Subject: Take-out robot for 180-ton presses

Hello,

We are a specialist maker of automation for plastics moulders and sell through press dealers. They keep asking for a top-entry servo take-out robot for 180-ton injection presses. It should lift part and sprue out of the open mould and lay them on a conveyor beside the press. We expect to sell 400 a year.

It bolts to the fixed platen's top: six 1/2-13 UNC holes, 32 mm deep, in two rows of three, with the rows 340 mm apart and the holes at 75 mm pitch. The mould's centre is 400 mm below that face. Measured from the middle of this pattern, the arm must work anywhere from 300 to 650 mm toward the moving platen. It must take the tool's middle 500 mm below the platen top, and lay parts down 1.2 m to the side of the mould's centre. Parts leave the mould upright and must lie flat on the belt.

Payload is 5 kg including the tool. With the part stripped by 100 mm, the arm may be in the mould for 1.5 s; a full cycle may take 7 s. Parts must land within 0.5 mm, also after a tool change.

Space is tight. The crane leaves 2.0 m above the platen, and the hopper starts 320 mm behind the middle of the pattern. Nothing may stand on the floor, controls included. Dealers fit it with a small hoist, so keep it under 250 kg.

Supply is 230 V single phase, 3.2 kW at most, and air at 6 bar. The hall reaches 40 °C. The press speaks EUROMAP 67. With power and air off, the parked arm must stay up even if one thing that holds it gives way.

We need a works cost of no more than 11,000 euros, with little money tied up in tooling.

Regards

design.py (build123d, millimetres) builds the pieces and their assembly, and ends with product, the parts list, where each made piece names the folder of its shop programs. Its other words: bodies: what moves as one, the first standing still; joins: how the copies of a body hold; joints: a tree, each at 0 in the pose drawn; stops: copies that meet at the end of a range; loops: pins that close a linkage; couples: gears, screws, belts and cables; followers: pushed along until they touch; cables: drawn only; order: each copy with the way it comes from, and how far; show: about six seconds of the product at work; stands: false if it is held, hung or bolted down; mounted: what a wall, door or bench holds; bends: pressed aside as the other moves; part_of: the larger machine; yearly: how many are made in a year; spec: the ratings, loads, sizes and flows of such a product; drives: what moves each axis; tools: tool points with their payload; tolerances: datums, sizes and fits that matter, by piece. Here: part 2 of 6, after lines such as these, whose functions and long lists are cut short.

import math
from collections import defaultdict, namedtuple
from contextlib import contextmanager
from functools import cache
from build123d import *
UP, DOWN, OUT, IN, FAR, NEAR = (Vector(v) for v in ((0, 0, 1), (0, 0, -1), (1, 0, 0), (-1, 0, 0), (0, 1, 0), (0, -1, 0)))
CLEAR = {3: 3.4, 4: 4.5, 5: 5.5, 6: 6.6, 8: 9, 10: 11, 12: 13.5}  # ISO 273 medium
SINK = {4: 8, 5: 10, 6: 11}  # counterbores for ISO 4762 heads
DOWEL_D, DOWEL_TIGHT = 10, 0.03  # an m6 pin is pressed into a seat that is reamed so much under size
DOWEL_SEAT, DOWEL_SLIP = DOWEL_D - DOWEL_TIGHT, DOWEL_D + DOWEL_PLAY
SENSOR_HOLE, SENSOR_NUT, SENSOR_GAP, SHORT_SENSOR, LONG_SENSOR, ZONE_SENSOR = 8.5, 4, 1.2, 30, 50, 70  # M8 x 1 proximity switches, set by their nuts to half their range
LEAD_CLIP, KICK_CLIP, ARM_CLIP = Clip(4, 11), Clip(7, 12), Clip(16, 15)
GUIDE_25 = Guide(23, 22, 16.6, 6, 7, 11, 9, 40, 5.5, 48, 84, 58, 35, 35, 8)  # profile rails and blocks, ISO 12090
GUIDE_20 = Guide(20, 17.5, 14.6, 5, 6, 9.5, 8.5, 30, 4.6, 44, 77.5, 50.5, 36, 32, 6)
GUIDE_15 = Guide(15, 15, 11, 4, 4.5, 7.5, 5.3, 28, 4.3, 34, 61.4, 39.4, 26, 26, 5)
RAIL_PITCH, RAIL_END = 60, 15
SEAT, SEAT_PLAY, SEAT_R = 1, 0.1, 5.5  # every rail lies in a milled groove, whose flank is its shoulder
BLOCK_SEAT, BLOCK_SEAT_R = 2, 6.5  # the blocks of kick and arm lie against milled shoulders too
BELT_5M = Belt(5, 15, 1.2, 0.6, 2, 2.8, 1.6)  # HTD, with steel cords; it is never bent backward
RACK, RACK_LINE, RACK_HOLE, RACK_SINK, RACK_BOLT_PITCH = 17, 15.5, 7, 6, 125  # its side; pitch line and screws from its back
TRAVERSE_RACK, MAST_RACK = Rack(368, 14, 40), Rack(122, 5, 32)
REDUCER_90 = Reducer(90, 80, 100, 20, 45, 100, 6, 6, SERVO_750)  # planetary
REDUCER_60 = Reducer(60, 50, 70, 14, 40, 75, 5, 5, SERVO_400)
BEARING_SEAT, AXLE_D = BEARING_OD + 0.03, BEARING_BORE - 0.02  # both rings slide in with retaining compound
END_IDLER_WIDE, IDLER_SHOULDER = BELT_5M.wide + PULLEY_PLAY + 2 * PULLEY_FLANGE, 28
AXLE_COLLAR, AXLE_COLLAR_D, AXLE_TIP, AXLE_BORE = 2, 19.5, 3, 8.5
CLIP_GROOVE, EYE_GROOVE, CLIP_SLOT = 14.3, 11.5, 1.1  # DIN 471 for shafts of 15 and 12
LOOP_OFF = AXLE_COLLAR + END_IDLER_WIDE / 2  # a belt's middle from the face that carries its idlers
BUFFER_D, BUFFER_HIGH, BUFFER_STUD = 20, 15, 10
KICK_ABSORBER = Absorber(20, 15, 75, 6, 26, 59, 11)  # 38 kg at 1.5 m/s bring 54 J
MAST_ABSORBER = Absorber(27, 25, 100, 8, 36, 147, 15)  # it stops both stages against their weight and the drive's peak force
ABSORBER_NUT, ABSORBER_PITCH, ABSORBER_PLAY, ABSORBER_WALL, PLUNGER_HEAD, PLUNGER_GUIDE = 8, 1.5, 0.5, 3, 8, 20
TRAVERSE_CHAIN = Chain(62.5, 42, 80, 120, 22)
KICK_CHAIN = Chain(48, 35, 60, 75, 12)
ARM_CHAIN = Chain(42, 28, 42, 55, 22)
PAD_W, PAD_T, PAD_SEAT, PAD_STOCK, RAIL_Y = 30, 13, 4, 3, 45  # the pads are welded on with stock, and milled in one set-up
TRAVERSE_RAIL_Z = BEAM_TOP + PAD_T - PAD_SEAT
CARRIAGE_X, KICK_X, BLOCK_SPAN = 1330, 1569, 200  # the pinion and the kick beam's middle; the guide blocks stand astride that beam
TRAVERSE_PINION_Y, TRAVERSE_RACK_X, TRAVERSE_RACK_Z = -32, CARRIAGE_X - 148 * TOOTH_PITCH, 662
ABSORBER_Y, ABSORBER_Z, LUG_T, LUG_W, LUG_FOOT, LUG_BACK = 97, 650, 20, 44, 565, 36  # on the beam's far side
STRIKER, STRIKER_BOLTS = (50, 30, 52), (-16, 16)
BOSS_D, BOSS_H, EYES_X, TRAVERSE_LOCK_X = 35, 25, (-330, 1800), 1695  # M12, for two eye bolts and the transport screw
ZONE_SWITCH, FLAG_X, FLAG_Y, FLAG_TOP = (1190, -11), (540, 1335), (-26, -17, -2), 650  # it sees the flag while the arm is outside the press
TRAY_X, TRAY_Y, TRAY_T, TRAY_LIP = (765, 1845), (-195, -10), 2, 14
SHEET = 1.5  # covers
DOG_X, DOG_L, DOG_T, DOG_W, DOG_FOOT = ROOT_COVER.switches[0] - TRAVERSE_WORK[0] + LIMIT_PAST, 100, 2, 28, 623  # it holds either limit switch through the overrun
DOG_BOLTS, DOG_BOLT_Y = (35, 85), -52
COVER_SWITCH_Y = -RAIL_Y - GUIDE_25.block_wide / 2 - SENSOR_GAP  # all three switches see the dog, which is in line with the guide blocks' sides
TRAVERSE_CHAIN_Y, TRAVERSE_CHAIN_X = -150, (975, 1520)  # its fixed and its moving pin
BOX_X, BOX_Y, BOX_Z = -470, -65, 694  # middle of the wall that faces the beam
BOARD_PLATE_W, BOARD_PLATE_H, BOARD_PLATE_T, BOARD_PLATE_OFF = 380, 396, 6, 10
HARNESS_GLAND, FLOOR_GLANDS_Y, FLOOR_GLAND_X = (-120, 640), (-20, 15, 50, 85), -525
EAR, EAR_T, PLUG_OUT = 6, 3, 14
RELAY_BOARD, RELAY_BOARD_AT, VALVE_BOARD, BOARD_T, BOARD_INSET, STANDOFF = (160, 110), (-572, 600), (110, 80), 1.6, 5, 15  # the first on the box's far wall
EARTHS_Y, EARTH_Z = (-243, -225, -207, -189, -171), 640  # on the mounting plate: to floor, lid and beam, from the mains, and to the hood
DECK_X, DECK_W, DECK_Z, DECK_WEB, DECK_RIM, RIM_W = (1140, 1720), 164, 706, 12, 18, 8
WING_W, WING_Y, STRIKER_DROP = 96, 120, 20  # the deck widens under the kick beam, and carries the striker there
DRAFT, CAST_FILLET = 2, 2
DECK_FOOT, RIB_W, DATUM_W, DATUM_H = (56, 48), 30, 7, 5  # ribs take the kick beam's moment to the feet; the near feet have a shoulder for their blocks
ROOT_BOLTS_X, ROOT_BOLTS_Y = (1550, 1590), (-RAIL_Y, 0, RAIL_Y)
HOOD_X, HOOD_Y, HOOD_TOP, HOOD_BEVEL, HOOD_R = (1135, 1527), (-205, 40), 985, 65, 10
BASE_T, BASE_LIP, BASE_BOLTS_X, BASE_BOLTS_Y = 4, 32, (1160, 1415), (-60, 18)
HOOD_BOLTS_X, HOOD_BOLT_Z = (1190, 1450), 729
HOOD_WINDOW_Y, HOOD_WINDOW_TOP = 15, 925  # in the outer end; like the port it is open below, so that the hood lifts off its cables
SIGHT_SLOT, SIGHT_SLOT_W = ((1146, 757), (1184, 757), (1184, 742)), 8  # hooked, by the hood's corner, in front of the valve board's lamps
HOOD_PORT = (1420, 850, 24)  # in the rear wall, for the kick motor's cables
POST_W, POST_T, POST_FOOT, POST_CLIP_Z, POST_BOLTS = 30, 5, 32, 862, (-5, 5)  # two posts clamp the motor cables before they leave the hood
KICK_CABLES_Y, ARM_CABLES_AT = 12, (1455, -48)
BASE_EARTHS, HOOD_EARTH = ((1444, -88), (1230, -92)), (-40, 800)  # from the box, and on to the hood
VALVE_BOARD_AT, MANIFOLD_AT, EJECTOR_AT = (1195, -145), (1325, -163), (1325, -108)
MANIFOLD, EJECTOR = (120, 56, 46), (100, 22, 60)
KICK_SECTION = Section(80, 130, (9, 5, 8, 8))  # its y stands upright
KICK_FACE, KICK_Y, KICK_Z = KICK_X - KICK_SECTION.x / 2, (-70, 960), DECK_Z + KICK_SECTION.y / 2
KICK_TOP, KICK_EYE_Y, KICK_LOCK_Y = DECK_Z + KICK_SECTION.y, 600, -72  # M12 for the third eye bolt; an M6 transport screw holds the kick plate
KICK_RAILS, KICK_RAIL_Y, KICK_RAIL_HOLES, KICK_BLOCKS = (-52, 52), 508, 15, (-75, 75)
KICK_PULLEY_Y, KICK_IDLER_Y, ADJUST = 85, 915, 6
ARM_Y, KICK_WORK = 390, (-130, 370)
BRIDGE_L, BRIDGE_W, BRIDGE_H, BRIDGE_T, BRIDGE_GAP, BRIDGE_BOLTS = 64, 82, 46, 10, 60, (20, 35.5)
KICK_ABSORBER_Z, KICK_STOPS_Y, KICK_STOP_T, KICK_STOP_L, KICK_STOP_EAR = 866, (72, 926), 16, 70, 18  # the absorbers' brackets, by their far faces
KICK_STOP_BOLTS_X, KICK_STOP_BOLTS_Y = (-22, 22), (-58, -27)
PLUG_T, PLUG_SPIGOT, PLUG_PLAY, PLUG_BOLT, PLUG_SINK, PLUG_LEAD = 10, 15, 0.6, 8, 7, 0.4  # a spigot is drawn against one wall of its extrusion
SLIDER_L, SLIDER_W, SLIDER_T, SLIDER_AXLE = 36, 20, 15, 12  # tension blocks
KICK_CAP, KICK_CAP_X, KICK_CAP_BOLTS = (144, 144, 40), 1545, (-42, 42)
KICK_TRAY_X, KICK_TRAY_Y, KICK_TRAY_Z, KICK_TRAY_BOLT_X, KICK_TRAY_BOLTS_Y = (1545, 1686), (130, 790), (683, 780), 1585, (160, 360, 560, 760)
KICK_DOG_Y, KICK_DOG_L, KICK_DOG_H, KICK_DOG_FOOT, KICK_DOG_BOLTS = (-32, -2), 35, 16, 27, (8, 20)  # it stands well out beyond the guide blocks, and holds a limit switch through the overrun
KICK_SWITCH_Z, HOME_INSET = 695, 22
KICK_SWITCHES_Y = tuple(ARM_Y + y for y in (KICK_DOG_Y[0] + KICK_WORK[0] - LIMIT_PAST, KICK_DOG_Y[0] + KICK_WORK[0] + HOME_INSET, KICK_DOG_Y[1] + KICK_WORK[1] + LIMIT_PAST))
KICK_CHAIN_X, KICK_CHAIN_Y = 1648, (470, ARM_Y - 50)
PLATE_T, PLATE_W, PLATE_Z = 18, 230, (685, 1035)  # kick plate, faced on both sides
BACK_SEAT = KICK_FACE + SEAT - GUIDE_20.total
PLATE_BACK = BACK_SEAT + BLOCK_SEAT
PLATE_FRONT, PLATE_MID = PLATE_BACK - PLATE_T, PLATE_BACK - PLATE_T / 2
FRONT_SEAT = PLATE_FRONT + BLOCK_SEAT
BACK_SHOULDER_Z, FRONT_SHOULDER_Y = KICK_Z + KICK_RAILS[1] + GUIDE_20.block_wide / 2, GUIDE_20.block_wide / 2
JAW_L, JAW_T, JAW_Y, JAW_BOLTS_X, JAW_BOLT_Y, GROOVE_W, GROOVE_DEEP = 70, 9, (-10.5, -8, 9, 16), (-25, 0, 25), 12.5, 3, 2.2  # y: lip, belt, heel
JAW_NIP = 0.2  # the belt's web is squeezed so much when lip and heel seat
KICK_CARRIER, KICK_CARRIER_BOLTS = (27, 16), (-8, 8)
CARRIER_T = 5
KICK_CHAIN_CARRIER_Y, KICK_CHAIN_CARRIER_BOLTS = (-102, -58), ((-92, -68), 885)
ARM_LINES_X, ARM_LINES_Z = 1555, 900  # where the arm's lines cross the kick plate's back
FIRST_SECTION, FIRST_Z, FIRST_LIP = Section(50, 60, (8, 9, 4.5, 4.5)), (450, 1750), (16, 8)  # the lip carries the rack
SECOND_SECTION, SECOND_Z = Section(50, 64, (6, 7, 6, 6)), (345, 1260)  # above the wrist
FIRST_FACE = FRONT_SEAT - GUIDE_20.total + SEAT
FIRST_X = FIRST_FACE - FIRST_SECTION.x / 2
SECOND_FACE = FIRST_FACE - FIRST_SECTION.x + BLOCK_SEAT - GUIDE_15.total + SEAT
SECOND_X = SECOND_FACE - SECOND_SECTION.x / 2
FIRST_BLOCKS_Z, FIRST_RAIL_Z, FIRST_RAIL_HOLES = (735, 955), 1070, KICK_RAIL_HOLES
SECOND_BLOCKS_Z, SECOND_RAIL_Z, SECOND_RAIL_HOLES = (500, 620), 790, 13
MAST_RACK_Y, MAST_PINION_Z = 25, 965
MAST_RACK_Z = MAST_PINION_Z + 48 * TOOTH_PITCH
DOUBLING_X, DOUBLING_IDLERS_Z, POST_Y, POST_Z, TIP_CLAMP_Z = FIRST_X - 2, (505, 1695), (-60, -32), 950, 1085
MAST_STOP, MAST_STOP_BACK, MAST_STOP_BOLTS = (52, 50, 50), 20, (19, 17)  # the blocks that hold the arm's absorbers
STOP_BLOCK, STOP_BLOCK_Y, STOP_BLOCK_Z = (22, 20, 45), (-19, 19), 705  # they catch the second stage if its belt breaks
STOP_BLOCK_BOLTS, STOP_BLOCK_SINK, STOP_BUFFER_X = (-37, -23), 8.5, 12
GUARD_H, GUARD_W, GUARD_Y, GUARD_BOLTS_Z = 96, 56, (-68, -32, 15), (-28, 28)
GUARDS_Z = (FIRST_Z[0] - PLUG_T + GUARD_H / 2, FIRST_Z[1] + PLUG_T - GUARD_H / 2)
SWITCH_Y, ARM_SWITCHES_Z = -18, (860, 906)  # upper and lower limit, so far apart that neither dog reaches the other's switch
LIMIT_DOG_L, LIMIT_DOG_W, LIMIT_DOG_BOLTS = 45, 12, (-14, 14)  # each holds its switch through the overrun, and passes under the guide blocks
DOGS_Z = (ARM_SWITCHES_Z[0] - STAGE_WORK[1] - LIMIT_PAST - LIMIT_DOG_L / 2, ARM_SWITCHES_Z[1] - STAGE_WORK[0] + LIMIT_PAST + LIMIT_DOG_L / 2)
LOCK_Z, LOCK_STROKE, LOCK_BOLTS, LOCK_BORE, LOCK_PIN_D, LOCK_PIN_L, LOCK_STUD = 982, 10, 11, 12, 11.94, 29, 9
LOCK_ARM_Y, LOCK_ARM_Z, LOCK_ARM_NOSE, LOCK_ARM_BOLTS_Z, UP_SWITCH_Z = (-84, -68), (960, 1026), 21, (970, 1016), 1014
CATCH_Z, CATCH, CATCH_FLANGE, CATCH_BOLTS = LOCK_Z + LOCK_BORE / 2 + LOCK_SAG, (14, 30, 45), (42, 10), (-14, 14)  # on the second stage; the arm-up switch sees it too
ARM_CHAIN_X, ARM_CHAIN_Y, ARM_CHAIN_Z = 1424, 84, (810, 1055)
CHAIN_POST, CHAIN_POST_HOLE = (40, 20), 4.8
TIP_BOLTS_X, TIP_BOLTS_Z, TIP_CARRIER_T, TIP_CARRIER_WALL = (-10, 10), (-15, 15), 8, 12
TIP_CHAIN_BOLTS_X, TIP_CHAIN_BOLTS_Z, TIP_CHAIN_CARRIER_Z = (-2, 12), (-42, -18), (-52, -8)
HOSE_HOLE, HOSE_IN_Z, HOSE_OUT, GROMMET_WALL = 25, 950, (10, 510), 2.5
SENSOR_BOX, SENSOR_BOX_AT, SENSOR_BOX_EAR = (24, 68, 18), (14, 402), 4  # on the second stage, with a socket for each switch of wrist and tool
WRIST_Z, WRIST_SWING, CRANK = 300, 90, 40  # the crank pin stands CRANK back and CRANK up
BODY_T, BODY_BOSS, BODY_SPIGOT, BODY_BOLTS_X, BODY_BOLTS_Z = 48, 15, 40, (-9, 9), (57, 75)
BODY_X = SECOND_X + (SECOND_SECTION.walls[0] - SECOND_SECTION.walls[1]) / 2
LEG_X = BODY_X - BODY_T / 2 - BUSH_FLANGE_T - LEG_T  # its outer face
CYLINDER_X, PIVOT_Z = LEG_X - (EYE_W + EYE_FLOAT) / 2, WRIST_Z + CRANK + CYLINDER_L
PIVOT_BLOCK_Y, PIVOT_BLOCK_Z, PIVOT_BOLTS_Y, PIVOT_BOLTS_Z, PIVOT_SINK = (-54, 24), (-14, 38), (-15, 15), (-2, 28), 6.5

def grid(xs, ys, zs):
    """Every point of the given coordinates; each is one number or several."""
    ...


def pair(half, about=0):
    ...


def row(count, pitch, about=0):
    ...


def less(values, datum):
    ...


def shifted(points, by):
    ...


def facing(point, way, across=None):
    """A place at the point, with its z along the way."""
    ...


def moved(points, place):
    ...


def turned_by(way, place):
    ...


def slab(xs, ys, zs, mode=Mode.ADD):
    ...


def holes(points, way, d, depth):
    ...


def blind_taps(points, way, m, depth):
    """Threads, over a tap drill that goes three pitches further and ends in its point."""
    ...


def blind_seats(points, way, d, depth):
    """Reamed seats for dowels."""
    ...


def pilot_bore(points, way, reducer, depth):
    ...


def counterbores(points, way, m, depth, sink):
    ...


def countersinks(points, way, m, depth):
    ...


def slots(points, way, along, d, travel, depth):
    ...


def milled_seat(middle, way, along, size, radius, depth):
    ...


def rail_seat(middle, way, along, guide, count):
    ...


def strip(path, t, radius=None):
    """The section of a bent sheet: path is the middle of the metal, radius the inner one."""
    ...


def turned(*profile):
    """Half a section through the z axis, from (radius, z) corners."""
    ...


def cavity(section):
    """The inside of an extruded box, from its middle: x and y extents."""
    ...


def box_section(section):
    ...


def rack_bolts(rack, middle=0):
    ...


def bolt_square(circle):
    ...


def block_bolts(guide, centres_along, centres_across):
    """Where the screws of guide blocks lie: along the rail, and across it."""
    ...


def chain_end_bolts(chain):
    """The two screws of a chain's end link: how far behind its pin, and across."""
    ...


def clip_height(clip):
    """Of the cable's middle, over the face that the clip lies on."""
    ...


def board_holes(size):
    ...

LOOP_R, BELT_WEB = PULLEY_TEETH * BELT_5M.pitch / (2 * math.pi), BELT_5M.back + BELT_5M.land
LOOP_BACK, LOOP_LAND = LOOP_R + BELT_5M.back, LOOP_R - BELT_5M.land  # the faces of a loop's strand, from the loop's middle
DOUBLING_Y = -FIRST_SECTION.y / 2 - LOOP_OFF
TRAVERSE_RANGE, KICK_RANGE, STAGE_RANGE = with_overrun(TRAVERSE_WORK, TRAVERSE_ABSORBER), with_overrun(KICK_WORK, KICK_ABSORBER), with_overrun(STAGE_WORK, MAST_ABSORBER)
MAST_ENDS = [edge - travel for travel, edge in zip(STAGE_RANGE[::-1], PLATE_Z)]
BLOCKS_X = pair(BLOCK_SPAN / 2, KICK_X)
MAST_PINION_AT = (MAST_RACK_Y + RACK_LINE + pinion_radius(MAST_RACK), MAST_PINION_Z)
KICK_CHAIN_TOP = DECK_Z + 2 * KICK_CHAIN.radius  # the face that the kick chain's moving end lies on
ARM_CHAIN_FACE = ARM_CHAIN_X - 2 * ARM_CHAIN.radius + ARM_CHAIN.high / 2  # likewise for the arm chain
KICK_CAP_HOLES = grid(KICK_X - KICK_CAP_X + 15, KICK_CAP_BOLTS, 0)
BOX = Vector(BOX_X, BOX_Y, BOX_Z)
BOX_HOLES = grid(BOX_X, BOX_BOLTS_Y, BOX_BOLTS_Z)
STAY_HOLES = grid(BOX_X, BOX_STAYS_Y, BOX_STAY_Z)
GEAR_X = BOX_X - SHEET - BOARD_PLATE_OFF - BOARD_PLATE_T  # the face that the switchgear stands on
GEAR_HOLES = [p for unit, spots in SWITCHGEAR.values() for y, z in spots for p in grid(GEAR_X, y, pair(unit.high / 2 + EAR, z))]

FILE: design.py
def make_mounting_plate():
    """Its origin is the middle of the face that the switchgear stands on."""
    back = Vector(-GEAR_X, -BOX_Y, -BOX_Z)
    with BuildPart() as plate:
        with BuildSketch(Plane.YZ):
            RectangleRounded(BOARD_PLATE_W, BOARD_PLATE_H, 5)
            with Locations((HARNESS_GLAND[0] - BOX_Y, HARNESS_GLAND[1] - BOX_Z)):
                Circle(32, mode=Mode.SUBTRACT)
        extrude(amount=BOARD_PLATE_T)
        holes(shifted(BOX_HOLES, -BOX), OUT, CLEAR[6], BOARD_PLATE_T)
        holes(shifted(STAY_HOLES, -BOX), OUT, 6, BOARD_PLATE_T)
        holes(shifted(GEAR_HOLES, back), OUT, 4, BOARD_PLATE_T)
        holes(shifted(grid(GEAR_X, EARTHS_Y, EARTH_Z), back), OUT, 5, BOARD_PLATE_T)
    return plate.part


def bare_board(size):
    with BuildPart() as board:
        with BuildSketch():
            RectangleRounded(*size, 2)
        extrude(amount=BOARD_T)
        holes(grid(*board_holes(size), 0), UP, 3.2, BOARD_T)
    return board.part


def make_relay_board():
    return bare_board(RELAY_BOARD)


def make_valve_board():
    return bare_board(VALVE_BOARD)


# ================================================================ made pieces: carriage and hood (origin: on the deck, over the beam's middle, at the pinion)

DECK = Vector(CARRIAGE_X, 0, DECK_Z)
FOOT_DROP = DECK_Z - TRAVERSE_RAIL_Z - GUIDE_25.total
SPOT_DROP, SWITCH_SPOT = DECK_WEB - 2, 18  # spot faces under the web
DECK_BLOCKS, DECK_KICK = less(BLOCKS_X, CARRIAGE_X), KICK_X - CARRIAGE_X
DATUM_Y = GUIDE_25.block_wide / 2 - RAIL_Y
DECK_BLOCK_HOLES = grid(*block_bolts(GUIDE_25, DECK_BLOCKS, pair(RAIL_Y)), 0)
DECK_REDUCER_HOLES = shifted(grid(bolt_square(REDUCER_90.circle), bolt_square(REDUCER_90.circle), -SPOT_DROP), (0, TRAVERSE_PINION_Y, 0))
DECK_ROOT_HOLES = grid(less(ROOT_BOLTS_X, CARRIAGE_X), ROOT_BOLTS_Y, -SPOT_DROP)
DECK_DOWELS = grid(DECK_KICK, pair(RAIL_Y), 0)
STRIKER_SEAT, ZONE_HOLE = Vector(DECK_KICK, ABSORBER_Y, -STRIKER_DROP), Vector(ZONE_SWITCH[0] - CARRIAGE_X, ZONE_SWITCH[1], -SPOT_DROP)
DOG_HOLES = grid(less(DOG_BOLTS, CARRIAGE_X - DOG_X), DOG_BOLT_Y, -DECK_WEB)
BASE_HOLES = grid(less(BASE_BOLTS_X, CARRIAGE_X), BASE_BOLTS_Y, 0)
DECK_SINK = 14


def deck_outline():
    (x0, x1), (w0, w1), y = less(DECK_X, CARRIAGE_X), pair(WING_W / 2, DECK_KICK), DECK_W / 2
    with BuildSketch() as outline:
        Polygon((x0, -y), (x1, -y), (x1, y), (w1, y), (w1, WING_Y), (w0, WING_Y), (w0, y), (x0, y), align=None)
        fillet(outline.vertices(), 8)
    return outline.sketch


def deck_feet(y, inward):
    """The two feet over one rail, widened toward the middle, and the rib between them."""
    with BuildSketch() as feet:
        with Locations(*grid(DECK_BLOCKS, y + inward / 2, 0)):
            Rectangle(DECK_FOOT[0], DECK_FOOT[1] + inward)
        with Locations((DECK_KICK, y)):
            Rectangle(BLOCK_SPAN, RIB_W)
        fillet(feet.vertices(), 4)
    return feet.sketch


def carriage_casting(stock):
    """The rimmed deck with its feet, ribs and striker pad, with stock on the faces that are machined."""
    web, rim = Plane.XY.offset(-DECK_WEB), Plane.XY.offset(-DECK_RIM)
    with BuildPart() as casting:
        extrude(deck_outline(), amount=-DECK_RIM, taper=DRAFT)
        if stock:
            extrude(deck_outline(), amount=stock, taper=DRAFT)
        with BuildSketch(rim):
            with Locations((sum(DECK_X) / 2 - CARRIAGE_X, 0)):
                RectangleRounded(DECK_X[1] - DECK_X[0] - 2 * RIM_W, DECK_W - 2 * RIM_W, 8)
        extrude(amount=DECK_RIM - DECK_WEB, taper=DRAFT, mode=Mode.SUBTRACT)
        extrude(web * deck_feet(RAIL_Y, 0), amount=DECK_WEB - FOOT_DROP - stock, taper=DRAFT)
        extrude(web * deck_feet(-RAIL_Y, DATUM_W), amount=DECK_WEB - FOOT_DROP - DATUM_H, taper=DRAFT)
        with BuildSketch(rim):
            with Locations((STRIKER_SEAT.X, STRIKER_SEAT.Y)):
                RectangleRounded(STRIKER[0] + 6, STRIKER[1] + 6, 4)
        extrude(amount=DECK_RIM - STRIKER_DROP - stock, taper=DRAFT)
        under_rim = casting.faces().filter_by(Plane.XY).filter_by_position(Axis.Z, -DECK_RIM - 0.01, -DECK_RIM + 0.01)[0]
        fillet(under_rim.inner_wires().sort_by(SortBy.LENGTH)[0].edges(), CAST_FILLET)
        fillet(casting.edges().filter_by_position(Axis.Z, -DECK_WEB - 0.01, -DECK_WEB + 0.01), CAST_FILLET)
    return casting.part


def make_carriage():
    with BuildPart() as carriage:
        add(carriage_casting(0))
        slab(less(DECK_X, CARRIAGE_X), (-DECK_W / 2, DATUM_Y), (-FOOT_DROP - DATUM_H, -FOOT_DROP), Mode.SUBTRACT)
        pilot_bore(grid(0, TRAVERSE_PINION_Y, 0), DOWN, REDUCER_90, DECK_RIM)
        counterbores(DECK_BLOCK_HOLES, DOWN, 6, FOOT_DROP, DECK_SINK)
        holes(DECK_REDUCER_HOLES + DECK_ROOT_HOLES, UP, CLEAR[6], SPOT_DROP)
        holes(DECK_REDUCER_HOLES + DECK_ROOT_HOLES, DOWN, SINK[6], FOOT_DROP - SPOT_DROP)
        holes([ZONE_HOLE], UP, SENSOR_HOLE, SPOT_DROP)
        holes([ZONE_HOLE], DOWN, SWITCH_SPOT, DECK_WEB)
        holes(DECK_DOWELS, DOWN, DOWEL_SEAT, FOOT_DROP)
        holes([STRIKER_SEAT], UP, DOWEL_SEAT, STRIKER_DROP)
        holes(shifted(grid(STRIKER_BOLTS, 0, 0), STRIKER_SEAT), UP, 8, STRIKER_DROP)
        holes(DOG_HOLES, UP, 5, DECK_WEB)
        holes(grid(TRAVERSE_LOCK_X - CARRIAGE_X, 0, 0), DOWN, CLEAR[12], DECK_WEB)
        holes(BASE_HOLES, DOWN, 6, DECK_RIM)
        blind_taps(DECK_POST_HOLES, DOWN, 4, 8.5)
    return carriage.part


def make_striker():
    """Hangs from the deck's wing and meets both traverse absorbers."""
    long, wide, high = STRIKER
    with BuildPart() as striker:
        slab(pair(long / 2), pair(wide / 2), (-high, 0))
        holes(grid(STRIKER_BOLTS, 0, 0), DOWN, CLEAR[8], high)
        blind_seats(grid(0, 0, 0), DOWN, DOWEL_D, 11)
    return striker.part


def make_traverse_dog():
    """Its origin lies under the deck's web, at the dog's inner end."""
    y = COVER_SWITCH_Y + SENSOR_GAP + DOG_T / 2
    with BuildPart() as dog:
        extrude(Plane.YZ * strip([(y + DOG_W, -DOG_T / 2), (y, -DOG_T / 2), (y, DOG_FOOT - DECK_Z + DECK_WEB)], DOG_T), amount=DOG_L, dir=OUT)
        holes(grid(DOG_BOLTS, DOG_BOLT_Y, 0), DOWN, CLEAR[5], DOG_T)
    return dog.part


BASE_TOP = DECK_Z + BASE_T
CABLE_POSTS = [facing((HOOD_PORT[0] + clip_height(ARM_CLIP), KICK_CABLES_Y, BASE_TOP), UP, OUT), facing((ARM_CABLES_AT[0], ARM_CABLES_AT[1] + clip_height(ARM_CLIP), BASE_TOP), UP, FAR)]
POST_FOOT_HOLES, POST_CLIP_HOLE = grid(POST_FOOT - 8, POST_BOLTS, POST_T), Vector(0, 0, POST_CLIP_Z - BASE_TOP)
DECK_POST_HOLES = [Vector(p.X - CARRIAGE_X, p.Y, 0) for place in CABLE_POSTS for p in moved(POST_FOOT_HOLES, place)]
BASE_EARTH_HOLES = [Vector(x, y, BASE_TOP) for x, y in BASE_EARTHS]
HOOD_HOLES = grid(less(HOOD_BOLTS_X, CARRIAGE_X), HOOD_Y[0], HOOD_BOLT_Z - DECK_Z), grid(less(HOOD_BOLTS_X, CARRIAGE_X), HOOD_Y[1], HOOD_BOLT_Z - DECK_Z)
VALVE_BOARD_HOLES = shifted(grid(*board_holes(VALVE_BOARD), BASE_T), (VALVE_BOARD_AT[0] - CARRIAGE_X, VALVE_BOARD_AT[1], 0))
AIR_UNIT_HOLES = [p for (x, y), size in ((MANIFOLD_AT, MANIFOLD), (EJECTOR_AT, EJECTOR)) for p in grid(pair(size[0] / 2 + EAR, x - CARRIAGE_X), y, BASE_T)]


def make_hood_base():
    t, (x0, x1) = BASE_T, less(HOOD_X, CARRIAGE_X)
    y0, y1 = HOOD_Y[0] + SHEET + t / 2, HOOD_Y[1] - SHEET - t / 2
    behind, across = chain_end_bolts(TRAVERSE_CHAIN)
    with BuildPart() as base:
        extrude(Plane.YZ.offset(x0 + 3) * strip([(y0, BASE_LIP), (y0, t / 2), (y1, t / 2), (y1, BASE_LIP)], t), amount=x1 - x0 - 6, dir=OUT)
        with BuildSketch():  # a notch for the reducer
            with Locations((0, TRAVERSE_PINION_Y + REDUCER_90.side / 2)):
                RectangleRounded(REDUCER_90.side + 8, 2 * REDUCER_90.side + 8, 4)
        extrude(amount=BASE_LIP, mode=Mode.SUBTRACT)
        holes(BASE_HOLES, UP, CLEAR[6], t)
        holes(HOOD_HOLES[0], FAR, 4, t + SHEET)
        holes(HOOD_HOLES[1], NEAR, 4, t + SHEET)
        holes(AIR_UNIT_HOLES + grid(TRAVERSE_CHAIN_X[1] - behind - CARRIAGE_X, less(across, -TRAVERSE_CHAIN_Y), t), DOWN, 4, t)
        holes(VALVE_BOARD_HOLES, DOWN, 3, t)
        holes(DECK_POST_HOLES, UP, CLEAR[4], t)
        holes(shifted(BASE_EARTH_HOLES, -DECK), DOWN, 5, t)
        holes(grid(ZONE_HOLE.X, ZONE_HOLE.Y, 0), UP, SWITCH_SPOT + 4, t)
    return base.part


@cache
def make_cable_post():
    """Its origin lies on the hood's base, under the face that takes the clamp."""
    t = POST_T
    with BuildPart() as post:
        extrude(Plane.XZ * strip([(POST_FOOT, t / 2), (t / 2, t / 2), (t / 2, POST_CLIP_HOLE.Z + 25)], t, 1.5 * t), amount=POST_W / 2, both=True)
        holes(POST_FOOT_HOLES, DOWN, CLEAR[4], t)
        holes([POST_CLIP_HOLE], OUT, 5, t)
    return post.part


def hood_path(inset):
    (y0, y1), top = HOOD_Y, HOOD_TOP - DECK_Z
    bevel = HOOD_BEVEL + inset * math.tan(math.radians(22.5))
    return [(y0 + inset, 0), (y0 + inset, top - bevel), (y0 + bevel, top - inset), (y1 - inset, top - inset), (y1 - inset, 0)]


def make_hood():
    x0, x1 = less(HOOD_X, CARRIAGE_X)
    with BuildPart() as hood:
        extrude(Plane.YZ.offset(x0 + SHEET) * strip(hood_path(SHEET / 2), SHEET, HOOD_R - SHEET), amount=x1 - x0 - 2 * SHEET, dir=OUT)
        holes(HOOD_HOLES[0], FAR, CLEAR[4], SHEET)
        holes(HOOD_HOLES[1], NEAR, CLEAR[4], SHEET)
        slots(grid(HOOD_PORT[0] - CARRIAGE_X, HOOD_Y[1], 0), NEAR, UP, HOOD_PORT[2], 2 * (HOOD_PORT[1] - DECK_Z), SHEET)
        with BuildSketch(Plane.XZ.offset(-HOOD_Y[0])):
            with BuildLine():
                FilletPolyline(*[(x - CARRIAGE_X, z - DECK_Z) for x, z in SIGHT_SLOT], radius=12)
                offset(amount=SIGHT_SLOT_W / 2)
            make_face()
        extrude(amount=-SHEET, mode=Mode.SUBTRACT)
    return hood.part


def hood_window():
    """The traverse chain comes in low, and the lines for the arm go out high."""
    near, far = pair(TRAVERSE_CHAIN.wide / 2 + 3, TRAVERSE_CHAIN_Y)
    low, high = BASE_T + TRAVERSE_CHAIN.high + 8, HOOD_WINDOW_TOP - DECK_Z
    with BuildSketch() as window:
        Polygon((near, -10), (HOOD_WINDOW_Y, -10), (HOOD_WINDOW_Y, high), (far, high), (far, low), (near, low), align=None)
        fillet(window.vertices(), 6)
    return window.sketch


def hood_end(window):
    with BuildPart() as end:
        with BuildSketch(Plane.YZ) as plate:
            Polygon(*hood_path(0)[::-1], align=None)
            fillet(plate.vertices().filter_by_position(Axis.Y, 1, HOOD_TOP), HOOD_R)
            if window:
                add(hood_window(), mode=Mode.SUBTRACT)
        extrude(amount=SHEET, dir=OUT)
        if not window:
            holes(grid(0, HOOD_EARTH[0], HOOD_EARTH[1] - DECK_Z), OUT, CLEAR[5], SHEET)
    return end.part


def make_hood_inner_end():
    return hood_end(False)


def make_hood_outer_end():
    return hood_end(True)


# ================================================================ made pieces: axles, plugs and clamps that the axes share


@cache
def make_short_axle():
    r, collar, bore, groove = AXLE_D / 2, AXLE_COLLAR_D / 2, AXLE_BORE / 2, CLIP_GROOVE / 2
    seat, end = AXLE_COLLAR + END_IDLER_WIDE, AXLE_COLLAR + END_IDLER_WIDE + AXLE_TIP
    with BuildPart() as pin:
        revolve(turned((bore, 0), (collar, 0), (collar, AXLE_COLLAR), (r, AXLE_COLLAR), (r, seat), (groove, seat), (groove, seat + CLIP_SLOT), (r, seat + CLIP_SLOT), (r, end - 0.5), (r - 0.5, end), (bore, end)), Axis.Z)
    return pin.part


@cache
def make_tension_block():
    """Lies inside an extrusion and takes an idler's screw; z = 0 bears on the wall, and +x points to the tension screw."""
    with BuildPart() as slider:
        slab((-SLIDER_AXLE, SLIDER_L - SLIDER_AXLE), pair(SLIDER_W / 2), (-SLIDER_T, 0))
        holes(grid(0, 0, 0), DOWN, 8, SLIDER_T)
        blind_taps(grid(SLIDER_L - SLIDER_AXLE, 0, -SLIDER_T / 2), IN, 6, 14)
    return slider.part


def plug_screws(section):
    """The two screws that hold a plug, in the plug's coordinates: where each meets the extrusion's outside, its way, and the wall."""
    if section is KICK_SECTION:
        return [(p, IN, section.walls[1]) for p in grid(section.x / 2, KICK_CAP_BOLTS, -PLUG_BOLT)]
    low, high = cavity(section)[0]
    return [(p, NEAR, section.walls[3]) for p in grid((low + 6, high - 11), section.y / 2, -PLUG_BOLT)]


def end_plug(section, tension=(), cap_holes=()):
    """Closes an extrusion whose end is z = 0."""
    xs, ys = cavity(section)
    with BuildPart() as plug:
        with BuildSketch():
            RectangleRounded(section.x, section.y, 3)
        extrude(amount=PLUG_T)
        with BuildSketch():
            with Locations(Vector(sum(xs) / 2, sum(ys) / 2) - plug_screws(section)[0][1] * PLUG_PLAY / 2):
                RectangleRounded(xs[1] - xs[0] - PLUG_PLAY, ys[1] - ys[0] - PLUG_PLAY, 3)
        extrude(amount=-PLUG_SPIGOT)
        chamfer(plug.faces().sort_by(Axis.Z)[0].edges(), PLUG_LEAD)
        for point, way, wall in plug_screws(section):
            blind_taps([point + way * wall], way, 4, 9)
        if tension:
            counterbores(tension, DOWN, 6, PLUG_T + PLUG_SPIGOT, PLUG_SINK)
        if cap_holes:
            blind_taps(cap_holes, DOWN, 4, 9)
    return plug.part


KICK_TENSION = grid(cavity(KICK_SECTION)[0][0] + SLIDER_T / 2, 0, PLUG_T)
FIRST_TENSION = grid(DOUBLING_X - FIRST_X, pair(cavity(FIRST_SECTION)[1][1] - SLIDER_T / 2), PLUG_T)


@cache
def make_kick_plug():
    return end_plug(KICK_SECTION, KICK_TENSION, shifted(KICK_CAP_HOLES, (KICK_CAP_X - KICK_X, 0, PLUG_T)))


@cache
def make_first_stage_plug():
    return end_plug(FIRST_SECTION, FIRST_TENSION)


def make_second_stage_plug():
    return end_plug(SECOND_SECTION)


@cache
def make_belt_jaw():
    """Grips fourteen teeth of a belt that runs along x over z = 0; lip and heel seat on the carrier and shut the belt in."""
    edge, lip, heel, end = JAW_Y
    high = BELT_WEB - JAW_NIP
    with BuildPart() as jaw:
        slab(pair(JAW_L / 2), (edge, end), (-JAW_T, high))
        slab(pair(JAW_L / 2), (lip, heel), (0, high), Mode.SUBTRACT)
        slots(grid(row(JAW_L // BELT_5M.pitch, BELT_5M.pitch), (edge + heel) / 2 - GROOVE_W / 2, high), DOWN, FAR, GROOVE_W, heel - edge, high + GROOVE_DEEP)
        holes(grid(JAW_BOLTS_X, JAW_BOLT_Y, -JAW_T), UP, 4, JAW_T + high)
    return jaw.part


# ================================================================ made pieces: kick axis

KICK = Vector(KICK_X, KICK_Y[0], KICK_Z)  # the kick beam's origin, in the middle of its root
KICK_PLUGS = [facing((KICK_X, y, KICK_Z), way) for y, way in zip(KICK_Y, (NEAR, FAR))]
KICK_RAIL_SCREWS = grid(KICK_FACE + SEAT, row(KICK_RAIL_HOLES, RAIL_PITCH, KICK_RAIL_Y), less(KICK_RAILS, -KICK_Z))
BRIDGE_HOLES = grid(pair(BRIDGE_BOLTS[0]), pair(BRIDGE_BOLTS[1]), 0)
BRIDGE = facing((KICK_FACE, KICK_PULLEY_Y, KICK_Z), IN)
KICK_STOPS = grid(KICK_X, KICK_STOPS_Y, KICK_TOP)
KICK_STOP_SCREWS = [Vector(x, y, 0) for x, y in zip(KICK_STOP_BOLTS_X, KICK_STOP_BOLTS_Y)]
KICK_STOP_DOWELS = [Vector(x, y, 0) for x, y in zip(KICK_STOP_BOLTS_X[::-1], KICK_STOP_BOLTS_Y)]
KICK_TRAY_HOLES = grid(KICK_TRAY_BOLT_X, KICK_TRAY_BOLTS_Y, DECK_Z)


def plug_holes(section, places, origin):
    for place in places:
        for point, way, wall in plug_screws(section):
            holes(shifted(moved([point], place), -origin), turned_by(way, place), CLEAR[4], wall)


def make_kick_beam():
    face, _, floor, roof = KICK_SECTION.walls
    with BuildPart() as beam:
        extrude(Plane.XZ * box_section(KICK_SECTION), amount=KICK_Y[1] - KICK_Y[0], dir=FAR)
        for z in KICK_RAILS:
            rail_seat(Vector(KICK_FACE, KICK_RAIL_Y, KICK_Z + z) - KICK, OUT, FAR, GUIDE_20, KICK_RAIL_HOLES)
        holes(shifted(KICK_RAIL_SCREWS, -KICK), OUT, GUIDE_20.screw, face - SEAT)
        holes(shifted(moved(BRIDGE_HOLES, BRIDGE), -KICK), OUT, 5, face)
        holes([Vector(KICK_FACE, ARM_Y + KICK_LOCK_Y, KICK_Z) - KICK], OUT, 6, face)
        holes([Vector(KICK_X, KICK_EYE_Y, KICK_TOP) - KICK], DOWN, 12, roof)
        for stop in KICK_STOPS:
            holes(shifted(KICK_STOP_SCREWS, stop - KICK), DOWN, 6, roof)
            holes(shifted(KICK_STOP_DOWELS, stop - KICK), DOWN, DOWEL_SLIP, roof)
        slots([Vector(KICK_FACE, KICK_IDLER_Y, KICK_Z) - KICK], OUT, FAR, CLEAR[8], ADJUST, face)
        holes(shifted(DECK_ROOT_HOLES, DECK - KICK + UP * SPOT_DROP), UP, 6, floor)
        holes(shifted(DECK_DOWELS, DECK - KICK), UP, DOWEL_SLIP, floor)
        holes(shifted(KICK_TRAY_HOLES, -KICK), UP, 5, floor)
        plug_holes(KICK_SECTION, KICK_PLUGS, KICK)
    return beam.part


def make_kick_bridge():
    """Spans the kick belt and carries the reducer."""
    with BuildPart() as bridge:
        slab(pair(BRIDGE_L / 2), pair(BRIDGE_W / 2), (0, BRIDGE_H))
        slab(pair(BRIDGE_L / 2), pair(BRIDGE_GAP / 2), (0, BRIDGE_H - BRIDGE_T), Mode.SUBTRACT)
        pilot_bore(grid(0, 0, BRIDGE_H), DOWN, REDUCER_60, BRIDGE_T)
        holes(grid(bolt_square(REDUCER_60.circle), bolt_square(REDUCER_60.circle), BRIDGE_H), DOWN, CLEAR[5], BRIDGE_T)
        holes(BRIDGE_HOLES, UP, CLEAR[5], BRIDGE_H)
    return bridge.part

@cache
def make_kick_stop():
    """Holds an absorber in line with the kick plate's edge; its origin lies on the kick beam's top, at the ear's far face."""
    t, half, axis = KICK_STOP_T, KICK_SECTION.x / 2 - 4, Vector(PLATE_MID - KICK_X, 0, KICK_ABSORBER_Z - KICK_TOP)
    ear = axis.X - KICK_STOP_EAR
    with BuildPart() as stop:
        with BuildSketch() as foot:
            Polygon((ear, 0), (ear, -t), (-half, -t), (-half, -KICK_STOP_L), (half, -KICK_STOP_L), (half, 0), align=None)
            fillet(foot.vertices().sort_by_distance((-half, -t, 0))[0], 8.5)
        extrude(amount=t)
        slab((ear, 0), (-t, 0), (0, axis.Z + KICK_STOP_EAR))
        holes([axis], NEAR, KICK_ABSORBER.thread + ABSORBER_PLAY, t)
        holes(KICK_STOP_SCREWS, UP, CLEAR[6], t)
        holes(KICK_STOP_DOWELS, UP, DOWEL_SEAT, t)
    return stop.part


KICK_TRAY = Vector(KICK_TRAY_X[0], KICK_TRAY_Y[0], DECK_Z)


def make_kick_tray():
    """Carries the kick chain; its hanging flange holds three switches."""
    t, out, (low, high) = TRAY_T, KICK_TRAY_X[1] - KICK_TRAY_X[0], less(KICK_TRAY_Z, DECK_Z)
    behind, across = chain_end_bolts(KICK_CHAIN)
    with BuildPart() as tray:
        extrude(Plane.XZ * strip([(t / 2, low), (t / 2, -t / 2), (out - t / 2, -t / 2), (out - t / 2, high)], t), amount=KICK_TRAY_Y[1] - KICK_TRAY_Y[0], dir=FAR)
        holes(shifted(KICK_TRAY_HOLES, -KICK_TRAY), DOWN, CLEAR[5], t)
        holes(shifted(grid(less(across, -KICK_CHAIN_X), KICK_CHAIN_Y[0] - behind, DECK_Z), -KICK_TRAY), DOWN, CLEAR[4], t)
        holes(shifted(grid(KICK_TRAY_X[0], KICK_SWITCHES_Y, KICK_SWITCH_Z), -KICK_TRAY), OUT, SENSOR_HOLE, t)
    return tray.part


def on_plate(x, ys, zs):
    """Points on the arm, with y from the arm's middle."""
    return shifted(grid(x, ys, zs), FAR * ARM_Y)


PLATE = Vector(PLATE_BACK, ARM_Y, KICK_Z)  # the kick plate's origin
BLOCK_SINK, HEAD_SINK = 9, 7
KICK_BLOCK_HOLES = on_plate(PLATE_FRONT, *block_bolts(GUIDE_20, KICK_BLOCKS, less(KICK_RAILS, -KICK_Z)))
FIRST_BLOCK_HOLES = on_plate(PLATE_BACK, *block_bolts(GUIDE_20, FIRST_BLOCKS_Z, (0,))[::-1])
VERTICAL_REDUCER_HOLES = on_plate(PLATE_FRONT, *[less(bolt_square(REDUCER_90.circle), -v) for v in MAST_PINION_AT])
KICK_CARRIER_HOLES = on_plate(PLATE_FRONT, KICK_CARRIER_BOLTS, KICK_Z + LOOP_BACK + KICK_CARRIER[1] / 2)
POST_HOLES = on_plate(PLATE_BACK, DOUBLING_Y - JAW_BOLT_Y, less(JAW_BOLTS_X, -POST_Z))
LOCK_ARM_HOLES = on_plate(PLATE_BACK, sum(LOCK_ARM_Y) / 2, LOCK_ARM_BOLTS_Z)
KICK_CHAIN_CARRIER_HOLES = on_plate(PLATE_BACK, *KICK_CHAIN_CARRIER_BOLTS)
KICK_DOG_HOLES = on_plate(BACK_SEAT, KICK_DOG_BOLTS, KICK_SWITCH_Z)
CHAIN_POST_HOLES = on_plate(PLATE_FRONT, less(chain_end_bolts(ARM_CHAIN)[1], -ARM_CHAIN_Y), ARM_CHAIN_Z[0] - chain_end_bolts(ARM_CHAIN)[0])
CARRIER_CLIP_HOLE, = on_plate(ARM_LINES_X + ARM_CLIP.reach, sum(KICK_CHAIN_CARRIER_Y) / 2, KICK_CHAIN_TOP)
PLATE_CLIP_HOLE, = on_plate(PLATE_MID, PLATE_W / 2, ARM_LINES_Z + ARM_CLIP.reach)


def kick_plate_blank(stock):
    with BuildPart() as blank:
        with BuildSketch(Plane.YZ.offset(stock)):
            with Locations((0, sum(PLATE_Z) / 2 - KICK_Z)):
                RectangleRounded(PLATE_W, PLATE_Z[1] - PLATE_Z[0], 10)
        extrude(amount=-PLATE_T - 2 * stock)
    return blank.part


def make_kick_plate():
    """Rides on the kick rails and carries the arm's guide blocks and its drive; each face is stepped, and the blocks lie against the steps."""
    def own(points):
        return shifted(points, -PLATE)

    with BuildPart() as plate:
        add(kick_plate_blank(0))
        slab((-BLOCK_SEAT, 0), pair(PLATE_W / 2), less((PLATE_Z[0], BACK_SHOULDER_Z), KICK_Z), Mode.SUBTRACT)
        slab((-PLATE_T, BLOCK_SEAT - PLATE_T), (-PLATE_W / 2, FRONT_SHOULDER_Y), less(PLATE_Z, KICK_Z), Mode.SUBTRACT)
        pilot_bore(own(on_plate(PLATE_BACK, *MAST_PINION_AT)), IN, REDUCER_90, PLATE_T)
        counterbores(own(KICK_BLOCK_HOLES + KICK_CARRIER_HOLES), OUT, 5, PLATE_T, BLOCK_SINK)
        counterbores(own(FIRST_BLOCK_HOLES), IN, 5, PLATE_T, BLOCK_SINK)
        counterbores(own(VERTICAL_REDUCER_HOLES), OUT, 6, PLATE_T, HEAD_SINK)
        holes(own(CHAIN_POST_HOLES), OUT, 4, PLATE_T)
        holes(own(LOCK_ARM_HOLES), IN, CLEAR[8], PLATE_T)
        holes(own(KICK_CHAIN_CARRIER_HOLES + KICK_DOG_HOLES), IN, 5, PLATE_T)
        holes(own(POST_HOLES), IN, CLEAR[4], PLATE_T)
        holes(own(on_plate(PLATE_BACK, SWITCH_Y, ARM_SWITCHES_Z)), IN, SENSOR_HOLE, PLATE_T)
        holes(own(on_plate(PLATE_BACK, KICK_LOCK_Y, KICK_Z)), IN, CLEAR[6], PLATE_T)
        blind_taps(own([PLATE_CLIP_HOLE]), NEAR, 5, 10)
    return plate.part


def make_switch_dog():
    """Reaches under the kick beam to its three switches; its origin lies on the kick plate's back, level with them."""
    t, web, face = DOG_T, KICK_DOG_Y[1] - DOG_T / 2, KICK_DOG_L - DOG_T / 2
    with BuildPart() as dog:
        extrude(strip([(t / 2, KICK_DOG_FOOT), (t / 2, web), (face, web), (face, KICK_DOG_Y[0])], t), amount=KICK_DOG_H / 2, both=True)
        holes(grid(0, KICK_DOG_BOLTS, 0), OUT, CLEAR[5], t)
    return dog.part


def make_kick_belt_carrier():
    """Its origin lies on the kick plate's back, level with the back of the belt's upper strand."""
    out, high = KICK_CARRIER
    with BuildPart() as carrier:
        slab((0, out), pair(JAW_L / 2), (0, high))
        blind_taps(grid(0, KICK_CARRIER_BOLTS, high / 2), OUT, 5, 15)
        holes(grid(KICK_FACE - LOOP_OFF - JAW_BOLT_Y - BACK_SEAT, JAW_BOLTS_X, 0), UP, CLEAR[4], high)
    return carrier.part


def make_kick_chain_carrier():
    """Reaches over the kick beam to the chain's moving end; its origin lies on the kick plate's back."""
    t, (y0, y1), (ys, z) = CARRIER_T, KICK_CHAIN_CARRIER_Y, KICK_CHAIN_CARRIER_BOLTS
    behind, across = chain_end_bolts(KICK_CHAIN)
    x, z = KICK_CHAIN_X - PLATE_BACK, z - KICK_CHAIN_TOP
    with BuildPart() as carrier:
        extrude(Plane.XZ.offset(-y0) * strip([(t / 2, z + 10), (t / 2, -t / 2), (x + KICK_CHAIN.wide / 2, -t / 2)], t), amount=y1 - y0, dir=FAR)
        holes(grid(0, ys, z), OUT, CLEAR[5], t)
        holes(grid(less(across, -x), KICK_CHAIN_Y[1] - behind - ARM_Y, 0), DOWN, 4, t)
        holes([CARRIER_CLIP_HOLE - Vector(PLATE_BACK, ARM_Y, KICK_CHAIN_TOP)], DOWN, 5, t)
    return carrier.part


def make_belt_post():
    """Holds the doubling belt's rear strand to the kick plate; its origin lies on the plate's front."""
    with BuildPart() as post:
        slab((DOUBLING_X + LOOP_BACK - FRONT_SEAT, 0), POST_Y, pair(JAW_L / 2))
        holes(grid(0, DOUBLING_Y - JAW_BOLT_Y, JAW_BOLTS_X), IN, CLEAR[4], FRONT_SEAT - DOUBLING_X)
    return post.part


CHAIN_POST_L = PLATE_FRONT - ARM_CHAIN_X - ARM_CHAIN.high / 2


def make_chain_post():
    """Stands the arm chain's fixed end off the kick plate."""
    with BuildPart() as post:
        slab((-CHAIN_POST_L, 0), pair(CHAIN_POST[0] / 2), pair(CHAIN_POST[1] / 2))
        holes(grid(0, chain_end_bolts(ARM_CHAIN)[1], 0), IN, CHAIN_POST_HOLE, CHAIN_POST_L)
    return post.part


LOCK = Vector(SECOND_X, ARM_Y + LOCK_ARM_Y[0], LOCK_Z)  # the lock arm's origin, at the outer mouth of the pin's bore
LOCK_HOLES = [Vector(s, 0, -s) for s in pair(LOCK_BOLTS)]


def make_lock_arm():
    """Reaches from the kick plate past the doubling belt to the second stage, with the lock and the arm-up switch."""
    t, root = LOCK_ARM_Y[1] - LOCK_ARM_Y[0], FRONT_SEAT - SECOND_X
    with BuildPart() as arm:
        slab((-LOCK_ARM_NOSE, root), (0, t), less(LOCK_ARM_Z, LOCK_Z))
        holes(grid(0, 0, 0), FAR, LOCK_BORE, t)
        holes(LOCK_HOLES, FAR, 4, t)
        holes(grid(0, 0, UP_SWITCH_Z - LOCK_Z), FAR, SENSOR_HOLE, t)
        blind_taps(grid(root, t / 2, less(LOCK_ARM_BOLTS_Z, LOCK_Z)), IN, 8, 21)
    return arm.part


# ================================================================ made pieces: the two stages

FIRST, SECOND = Vector(FIRST_X, ARM_Y, FIRST_Z[0]), Vector(SECOND_X, ARM_Y, SECOND_Z[0])  # their origins
FIRST_BACK, SECOND_BACK = FIRST_FACE - FIRST_SECTION.x, SECOND_FACE - SECOND_SECTION.x
FIRST_PLUGS = [facing((FIRST_X, ARM_Y, z), way) for z, way in zip(FIRST_Z, (DOWN, UP))]
SECOND_PLUG = facing((SECOND_X, ARM_Y, SECOND_Z[1]), UP)
FIRST_RAIL_SCREWS = on_plate(FIRST_FACE - SEAT, 0, row(FIRST_RAIL_HOLES, RAIL_PITCH, FIRST_RAIL_Z))
SECOND_RAIL_SCREWS = on_plate(SECOND_FACE - SEAT, 0, row(SECOND_RAIL_HOLES, RAIL_PITCH, SECOND_RAIL_Z))
SECOND_BLOCK_HOLES = on_plate(FIRST_BACK, *block_bolts(GUIDE_15, SECOND_BLOCKS_Z, (0,))[::-1])
DOUBLING_IDLERS = on_plate(DOUBLING_X, -FIRST_SECTION.y / 2, DOUBLING_IDLERS_Z)
SECOND_BLOCKS_SEAT = (SECOND_BLOCKS_Z[1] - SECOND_BLOCKS_Z[0] + GUIDE_15.block_long + 2 * BLOCK_SEAT_R, GUIDE_15.block_wide + SEAT_PLAY)
MAST_RACK_HOLES = on_plate(FIRST_FACE - SEAT, MAST_RACK_Y + RACK_HOLE, rack_bolts(MAST_RACK, MAST_RACK_Z))
MAST_STOPS = on_plate(FIRST_FACE, 0, [end + back for end, back in zip(MAST_ENDS, pair(MAST_STOP_BACK + MAST_STOP[2] / 2))])
MAST_STOP_HOLES = grid(0, pair(MAST_STOP_BOLTS[0]), pair(MAST_STOP_BOLTS[1]))
LIMIT_DOG_HOLES = on_plate(FIRST_FACE, SWITCH_Y, [z + s for z in DOGS_Z for s in LIMIT_DOG_BOLTS])
LOWER_STOPS = [facing(p, UP, IN) for p in on_plate(FIRST_BACK, STOP_BLOCK_Y, STOP_BLOCK_Z)]
UPPER_STOPS = [facing(p, DOWN, OUT) for p in on_plate(SECOND_FACE, STOP_BLOCK_Y, STOP_BLOCK_Z + BUFFER_HIGH - STAGE_RANGE[0])]
STOP_BLOCK_HOLES = grid(0, 0, STOP_BLOCK_BOLTS)
CATCH_SEAT, = on_plate(SECOND_X, -SECOND_SECTION.y / 2, CATCH_Z + CATCH[2] / 2)
CATCH_HOLES = grid(CATCH_BOLTS, 0, CATCH_BOLTS)
SENSOR_BOX_HOLES = on_plate(SECOND_BACK, SENSOR_BOX_AT[0], pair(SENSOR_BOX[1] / 2 + EAR, SENSOR_BOX_AT[1]))
GUARD_HOLES = on_plate(FIRST_FACE, 0, [z + s for z in GUARDS_Z for s in GUARD_BOLTS_Z])
TIP_CARRIER_HOLES = on_plate(less(TIP_BOLTS_X, -SECOND_X), -SECOND_SECTION.y / 2, less(TIP_BOLTS_Z, -TIP_CLAMP_Z))
TIP_CHAIN_HOLES = on_plate(less(TIP_CHAIN_BOLTS_X, -SECOND_X), SECOND_SECTION.y / 2, less(TIP_CHAIN_BOLTS_Z, -ARM_CHAIN_Z[1]))
PIVOT_BLOCK_HOLES = on_plate(SECOND_BACK, PIVOT_BOLTS_Y, less(PIVOT_BOLTS_Z, -PIVOT_Z))
BODY_HOLES = on_plate(less(BODY_BOLTS_X, -BODY_X), SECOND_SECTION.y / 2, less(BODY_BOLTS_Z, -WRIST_Z))
HOSE_HOLES = [(on_plate(SECOND_X, SECOND_SECTION.y / 2, HOSE_IN_Z)[0], NEAR), (on_plate(SECOND_BACK, *HOSE_OUT)[0], OUT)]


def first_section():
    thick, out = FIRST_LIP
    with BuildSketch() as section:
        add(box_section(FIRST_SECTION))
        with Locations((FIRST_SECTION.x / 2, FIRST_SECTION.y / 2 + out)):
            Rectangle(thick, out + 4, align=(Align.MAX, Align.MAX))
    return section.sketch


def make_first_stage():
    (back, face, side, _), long = FIRST_SECTION.walls, FIRST_Z[1] - FIRST_Z[0]

    def own(points):
        return shifted(points, -FIRST)

    with BuildPart() as stage:
        extrude(first_section(), amount=long)
        rail_seat(own(on_plate(FIRST_FACE, 0, FIRST_RAIL_Z))[0], IN, UP, GUIDE_20, FIRST_RAIL_HOLES)
        slab((FIRST_SECTION.x / 2 - SEAT, FIRST_SECTION.x), (MAST_RACK_Y, FIRST_SECTION.y), (0, long), Mode.SUBTRACT)  # the rack's seat
        milled_seat(own(on_plate(FIRST_BACK, 0, sum(SECOND_BLOCKS_Z) / 2))[0], OUT, UP, SECOND_BLOCKS_SEAT, BLOCK_SEAT_R, BLOCK_SEAT)
        holes(own(FIRST_RAIL_SCREWS), IN, GUIDE_20.screw, face - SEAT)
        blind_taps(own(MAST_RACK_HOLES), IN, 5, 10)
        holes(own(SECOND_BLOCK_HOLES), OUT, CLEAR[4], back)
        holes(shifted(own(SECOND_BLOCK_HOLES), OUT * FIRST_SECTION.x), IN, 9, face)  # the screws and their key pass here
        holes(own([p + stop for stop in MAST_STOPS for p in MAST_STOP_HOLES]), IN, 6, face)
        holes(own(MAST_STOPS), IN, DOWEL_D, face)
        holes(own([p for place in LOWER_STOPS for p in moved(STOP_BLOCK_HOLES, place)]), OUT, 5, back)
        holes(own(LIMIT_DOG_HOLES), IN, 3, face)
        holes(own(GUARD_HOLES), IN, 4, face)
        slots(own(DOUBLING_IDLERS), FAR, UP, CLEAR[8], ADJUST, side)
        plug_holes(FIRST_SECTION, FIRST_PLUGS, FIRST)
    return stage.part


def make_second_stage():
    back, face, side, _ = SECOND_SECTION.walls

    def own(points):
        return shifted(points, -SECOND)

    with BuildPart() as stage:
        extrude(box_section(SECOND_SECTION), amount=SECOND_Z[1] - SECOND_Z[0])
        rail_seat(own(on_plate(SECOND_FACE, 0, SECOND_RAIL_Z))[0], IN, UP, GUIDE_15, SECOND_RAIL_HOLES)
        holes(own(SECOND_RAIL_SCREWS), IN, GUIDE_15.screw, face - SEAT)
        holes(own(TIP_CARRIER_HOLES), FAR, 4, side)
        holes(own(TIP_CHAIN_HOLES), NEAR, 4, side)
        holes(own(PIVOT_BLOCK_HOLES), OUT, 5, back)
        holes(own(SENSOR_BOX_HOLES), OUT, 4, back)
        holes(own(shifted(CATCH_HOLES, CATCH_SEAT)), FAR, 5, side)
        holes(own([p for place in UPPER_STOPS for p in moved(STOP_BLOCK_HOLES, place)]), IN, 5, face)
        for point, way in HOSE_HOLES:
            holes(own([point]), way, HOSE_HOLE, side)
        holes(own(BODY_HOLES), NEAR, CLEAR[5], side)
        plug_holes(SECOND_SECTION, [SECOND_PLUG], SECOND)
    return stage.part


@cache
def make_mast_stop():
    """Holds an absorber in line with the kick plate's edge; its origin lies on the first stage's rail face."""
    out, wide, high = MAST_STOP
    with BuildPart() as stop:
        slab((0, out), pair(wide / 2), pair(high / 2))
        holes(grid(PLATE_MID - FIRST_FACE, 0, -high / 2), UP, MAST_ABSORBER.thread + ABSORBER_PLAY, high)
        holes(MAST_STOP_HOLES, OUT, CLEAR[6], out)
        blind_seats(grid(0, 0, 0), OUT, DOWEL_SEAT, 13)
    return stop.part


@cache
def make_limit_dog():
    """Its origin lies on the first stage's rail face."""
    with BuildPart() as dog:
        with BuildSketch(Plane.YZ):
            RectangleRounded(LIMIT_DOG_W, LIMIT_DOG_L, 1)
        extrude(amount=DOG_T)
        countersinks(grid(DOG_T, 0, LIMIT_DOG_BOLTS), IN, 3, DOG_T)
    return dog.part


@cache
def make_stop_block():
    """x = 0 lies on a stage, and z = 0 takes the blow: through a buffer on the first stage, bare on the second."""
    out, wide, high = STOP_BLOCK
    with BuildPart() as block:
        slab((0, out), pair(wide / 2), (-high, 0))
        counterbores(shifted(STOP_BLOCK_HOLES, OUT * out), IN, 5, out, STOP_BLOCK_SINK)
        blind_taps(grid(STOP_BUFFER_X, 0, 0), DOWN, 6, BUFFER_STUD + 1)
    return block.part


def make_catch():
    """Its rib comes down on the lock pin; its origin lies on the second stage's side."""
    (rib, out, high), (wide, flange) = CATCH, CATCH_FLANGE
    with BuildPart() as catch:
        slab(pair(wide / 2), (-flange, 0), pair(high / 2))
        slab(pair(rib / 2), (-out, 0), pair(high / 2))
        holes(CATCH_HOLES, NEAR, CLEAR[5], flange)
    return catch.part


@cache
def make_idler_guard():
    """Covers a doubling idler; its origin lies on the first stage's rail face."""
    t, (front, short, long) = SHEET, GUARD_Y
    with BuildPart() as guard:
        extrude(strip([(t / 2, long), (t / 2, front - t / 2), (-GUARD_W - t / 2, front - t / 2), (-GUARD_W - t / 2, short)], t), amount=GUARD_H / 2, both=True)
        holes(grid(0, 0, GUARD_BOLTS_Z), OUT, CLEAR[4], t)
    return guard.part


def make_tip_belt_carrier():
    """Holds the doubling belt's front strand to the second stage; its origin lies on that stage's side."""
    reach, side = DOUBLING_X - LOOP_BACK - SECOND_X, SECOND_SECTION.y / 2
    heel, wall = TIP_BOLTS_X[0] - 10, reach - TIP_CARRIER_WALL
    with BuildPart() as carrier:
        with BuildSketch() as angle:
            Polygon((heel, 0), (heel, -TIP_CARRIER_T), (wall, -TIP_CARRIER_T), (wall, POST_Y[0] + side), (reach, POST_Y[0] + side), (reach, 0), align=None)
            fillet(angle.vertices().sort_by_distance((wall, -TIP_CARRIER_T, 0))[0], 8.5)
        extrude(amount=JAW_L / 2, both=True)
        holes(grid(TIP_BOLTS_X, 0, TIP_BOLTS_Z), NEAR, CLEAR[4], TIP_CARRIER_T)
        holes(grid(reach, DOUBLING_Y - JAW_BOLT_Y + side, JAW_BOLTS_X), IN, CLEAR[4], TIP_CARRIER_WALL)
    return carrier.part


def make_arm_chain_carrier():
    """Its origin lies on the second stage's side, level with the chain's moving pin."""
    t, (z0, z1), x, y = CARRIER_T, TIP_CHAIN_CARRIER_Z, ARM_CHAIN_FACE - SECOND_X, ARM_CHAIN_Y - SECOND_SECTION.y / 2
    behind, across = chain_end_bolts(ARM_CHAIN)
    with BuildPart() as carrier:
        extrude(Plane.XY.offset(z0) * strip([(TIP_CHAIN_BOLTS_X[1] + 8, t / 2), (x + t / 2, t / 2), (x + t / 2, y + ARM_CHAIN.wide / 2)], t), amount=z1 - z0, dir=UP)
        holes(grid(TIP_CHAIN_BOLTS_X, 0, TIP_CHAIN_BOLTS_Z), FAR, CLEAR[4], t)
        holes(grid(x, less(across, -y), -behind), OUT, 4, t)
    return carrier.part


def make_lock_pin():
    """Screws into the lock cylinder's rod, whose end is z = 0."""
    r, stud, neck = LOCK_PIN_D / 2, 3, 2.3
    with BuildPart() as pin:
        revolve(turned((0, -LOCK_STUD), (stud - 0.6, -LOCK_STUD), (stud, 0.6 - LOCK_STUD), (stud, -2), (neck, -2), (neck, 0), (r, 0), (r, LOCK_PIN_L - 1), (r - 1, LOCK_PIN_L), (0, LOCK_PIN_L)), Axis.Z)
    return pin.part


# ================================================================ made pieces: wrist and tool

WRIST, LEG = Vector(BODY_X, ARM_Y, WRIST_Z), Vector(LEG_X, ARM_Y, WRIST_Z)  # both on the wrist pin's axis
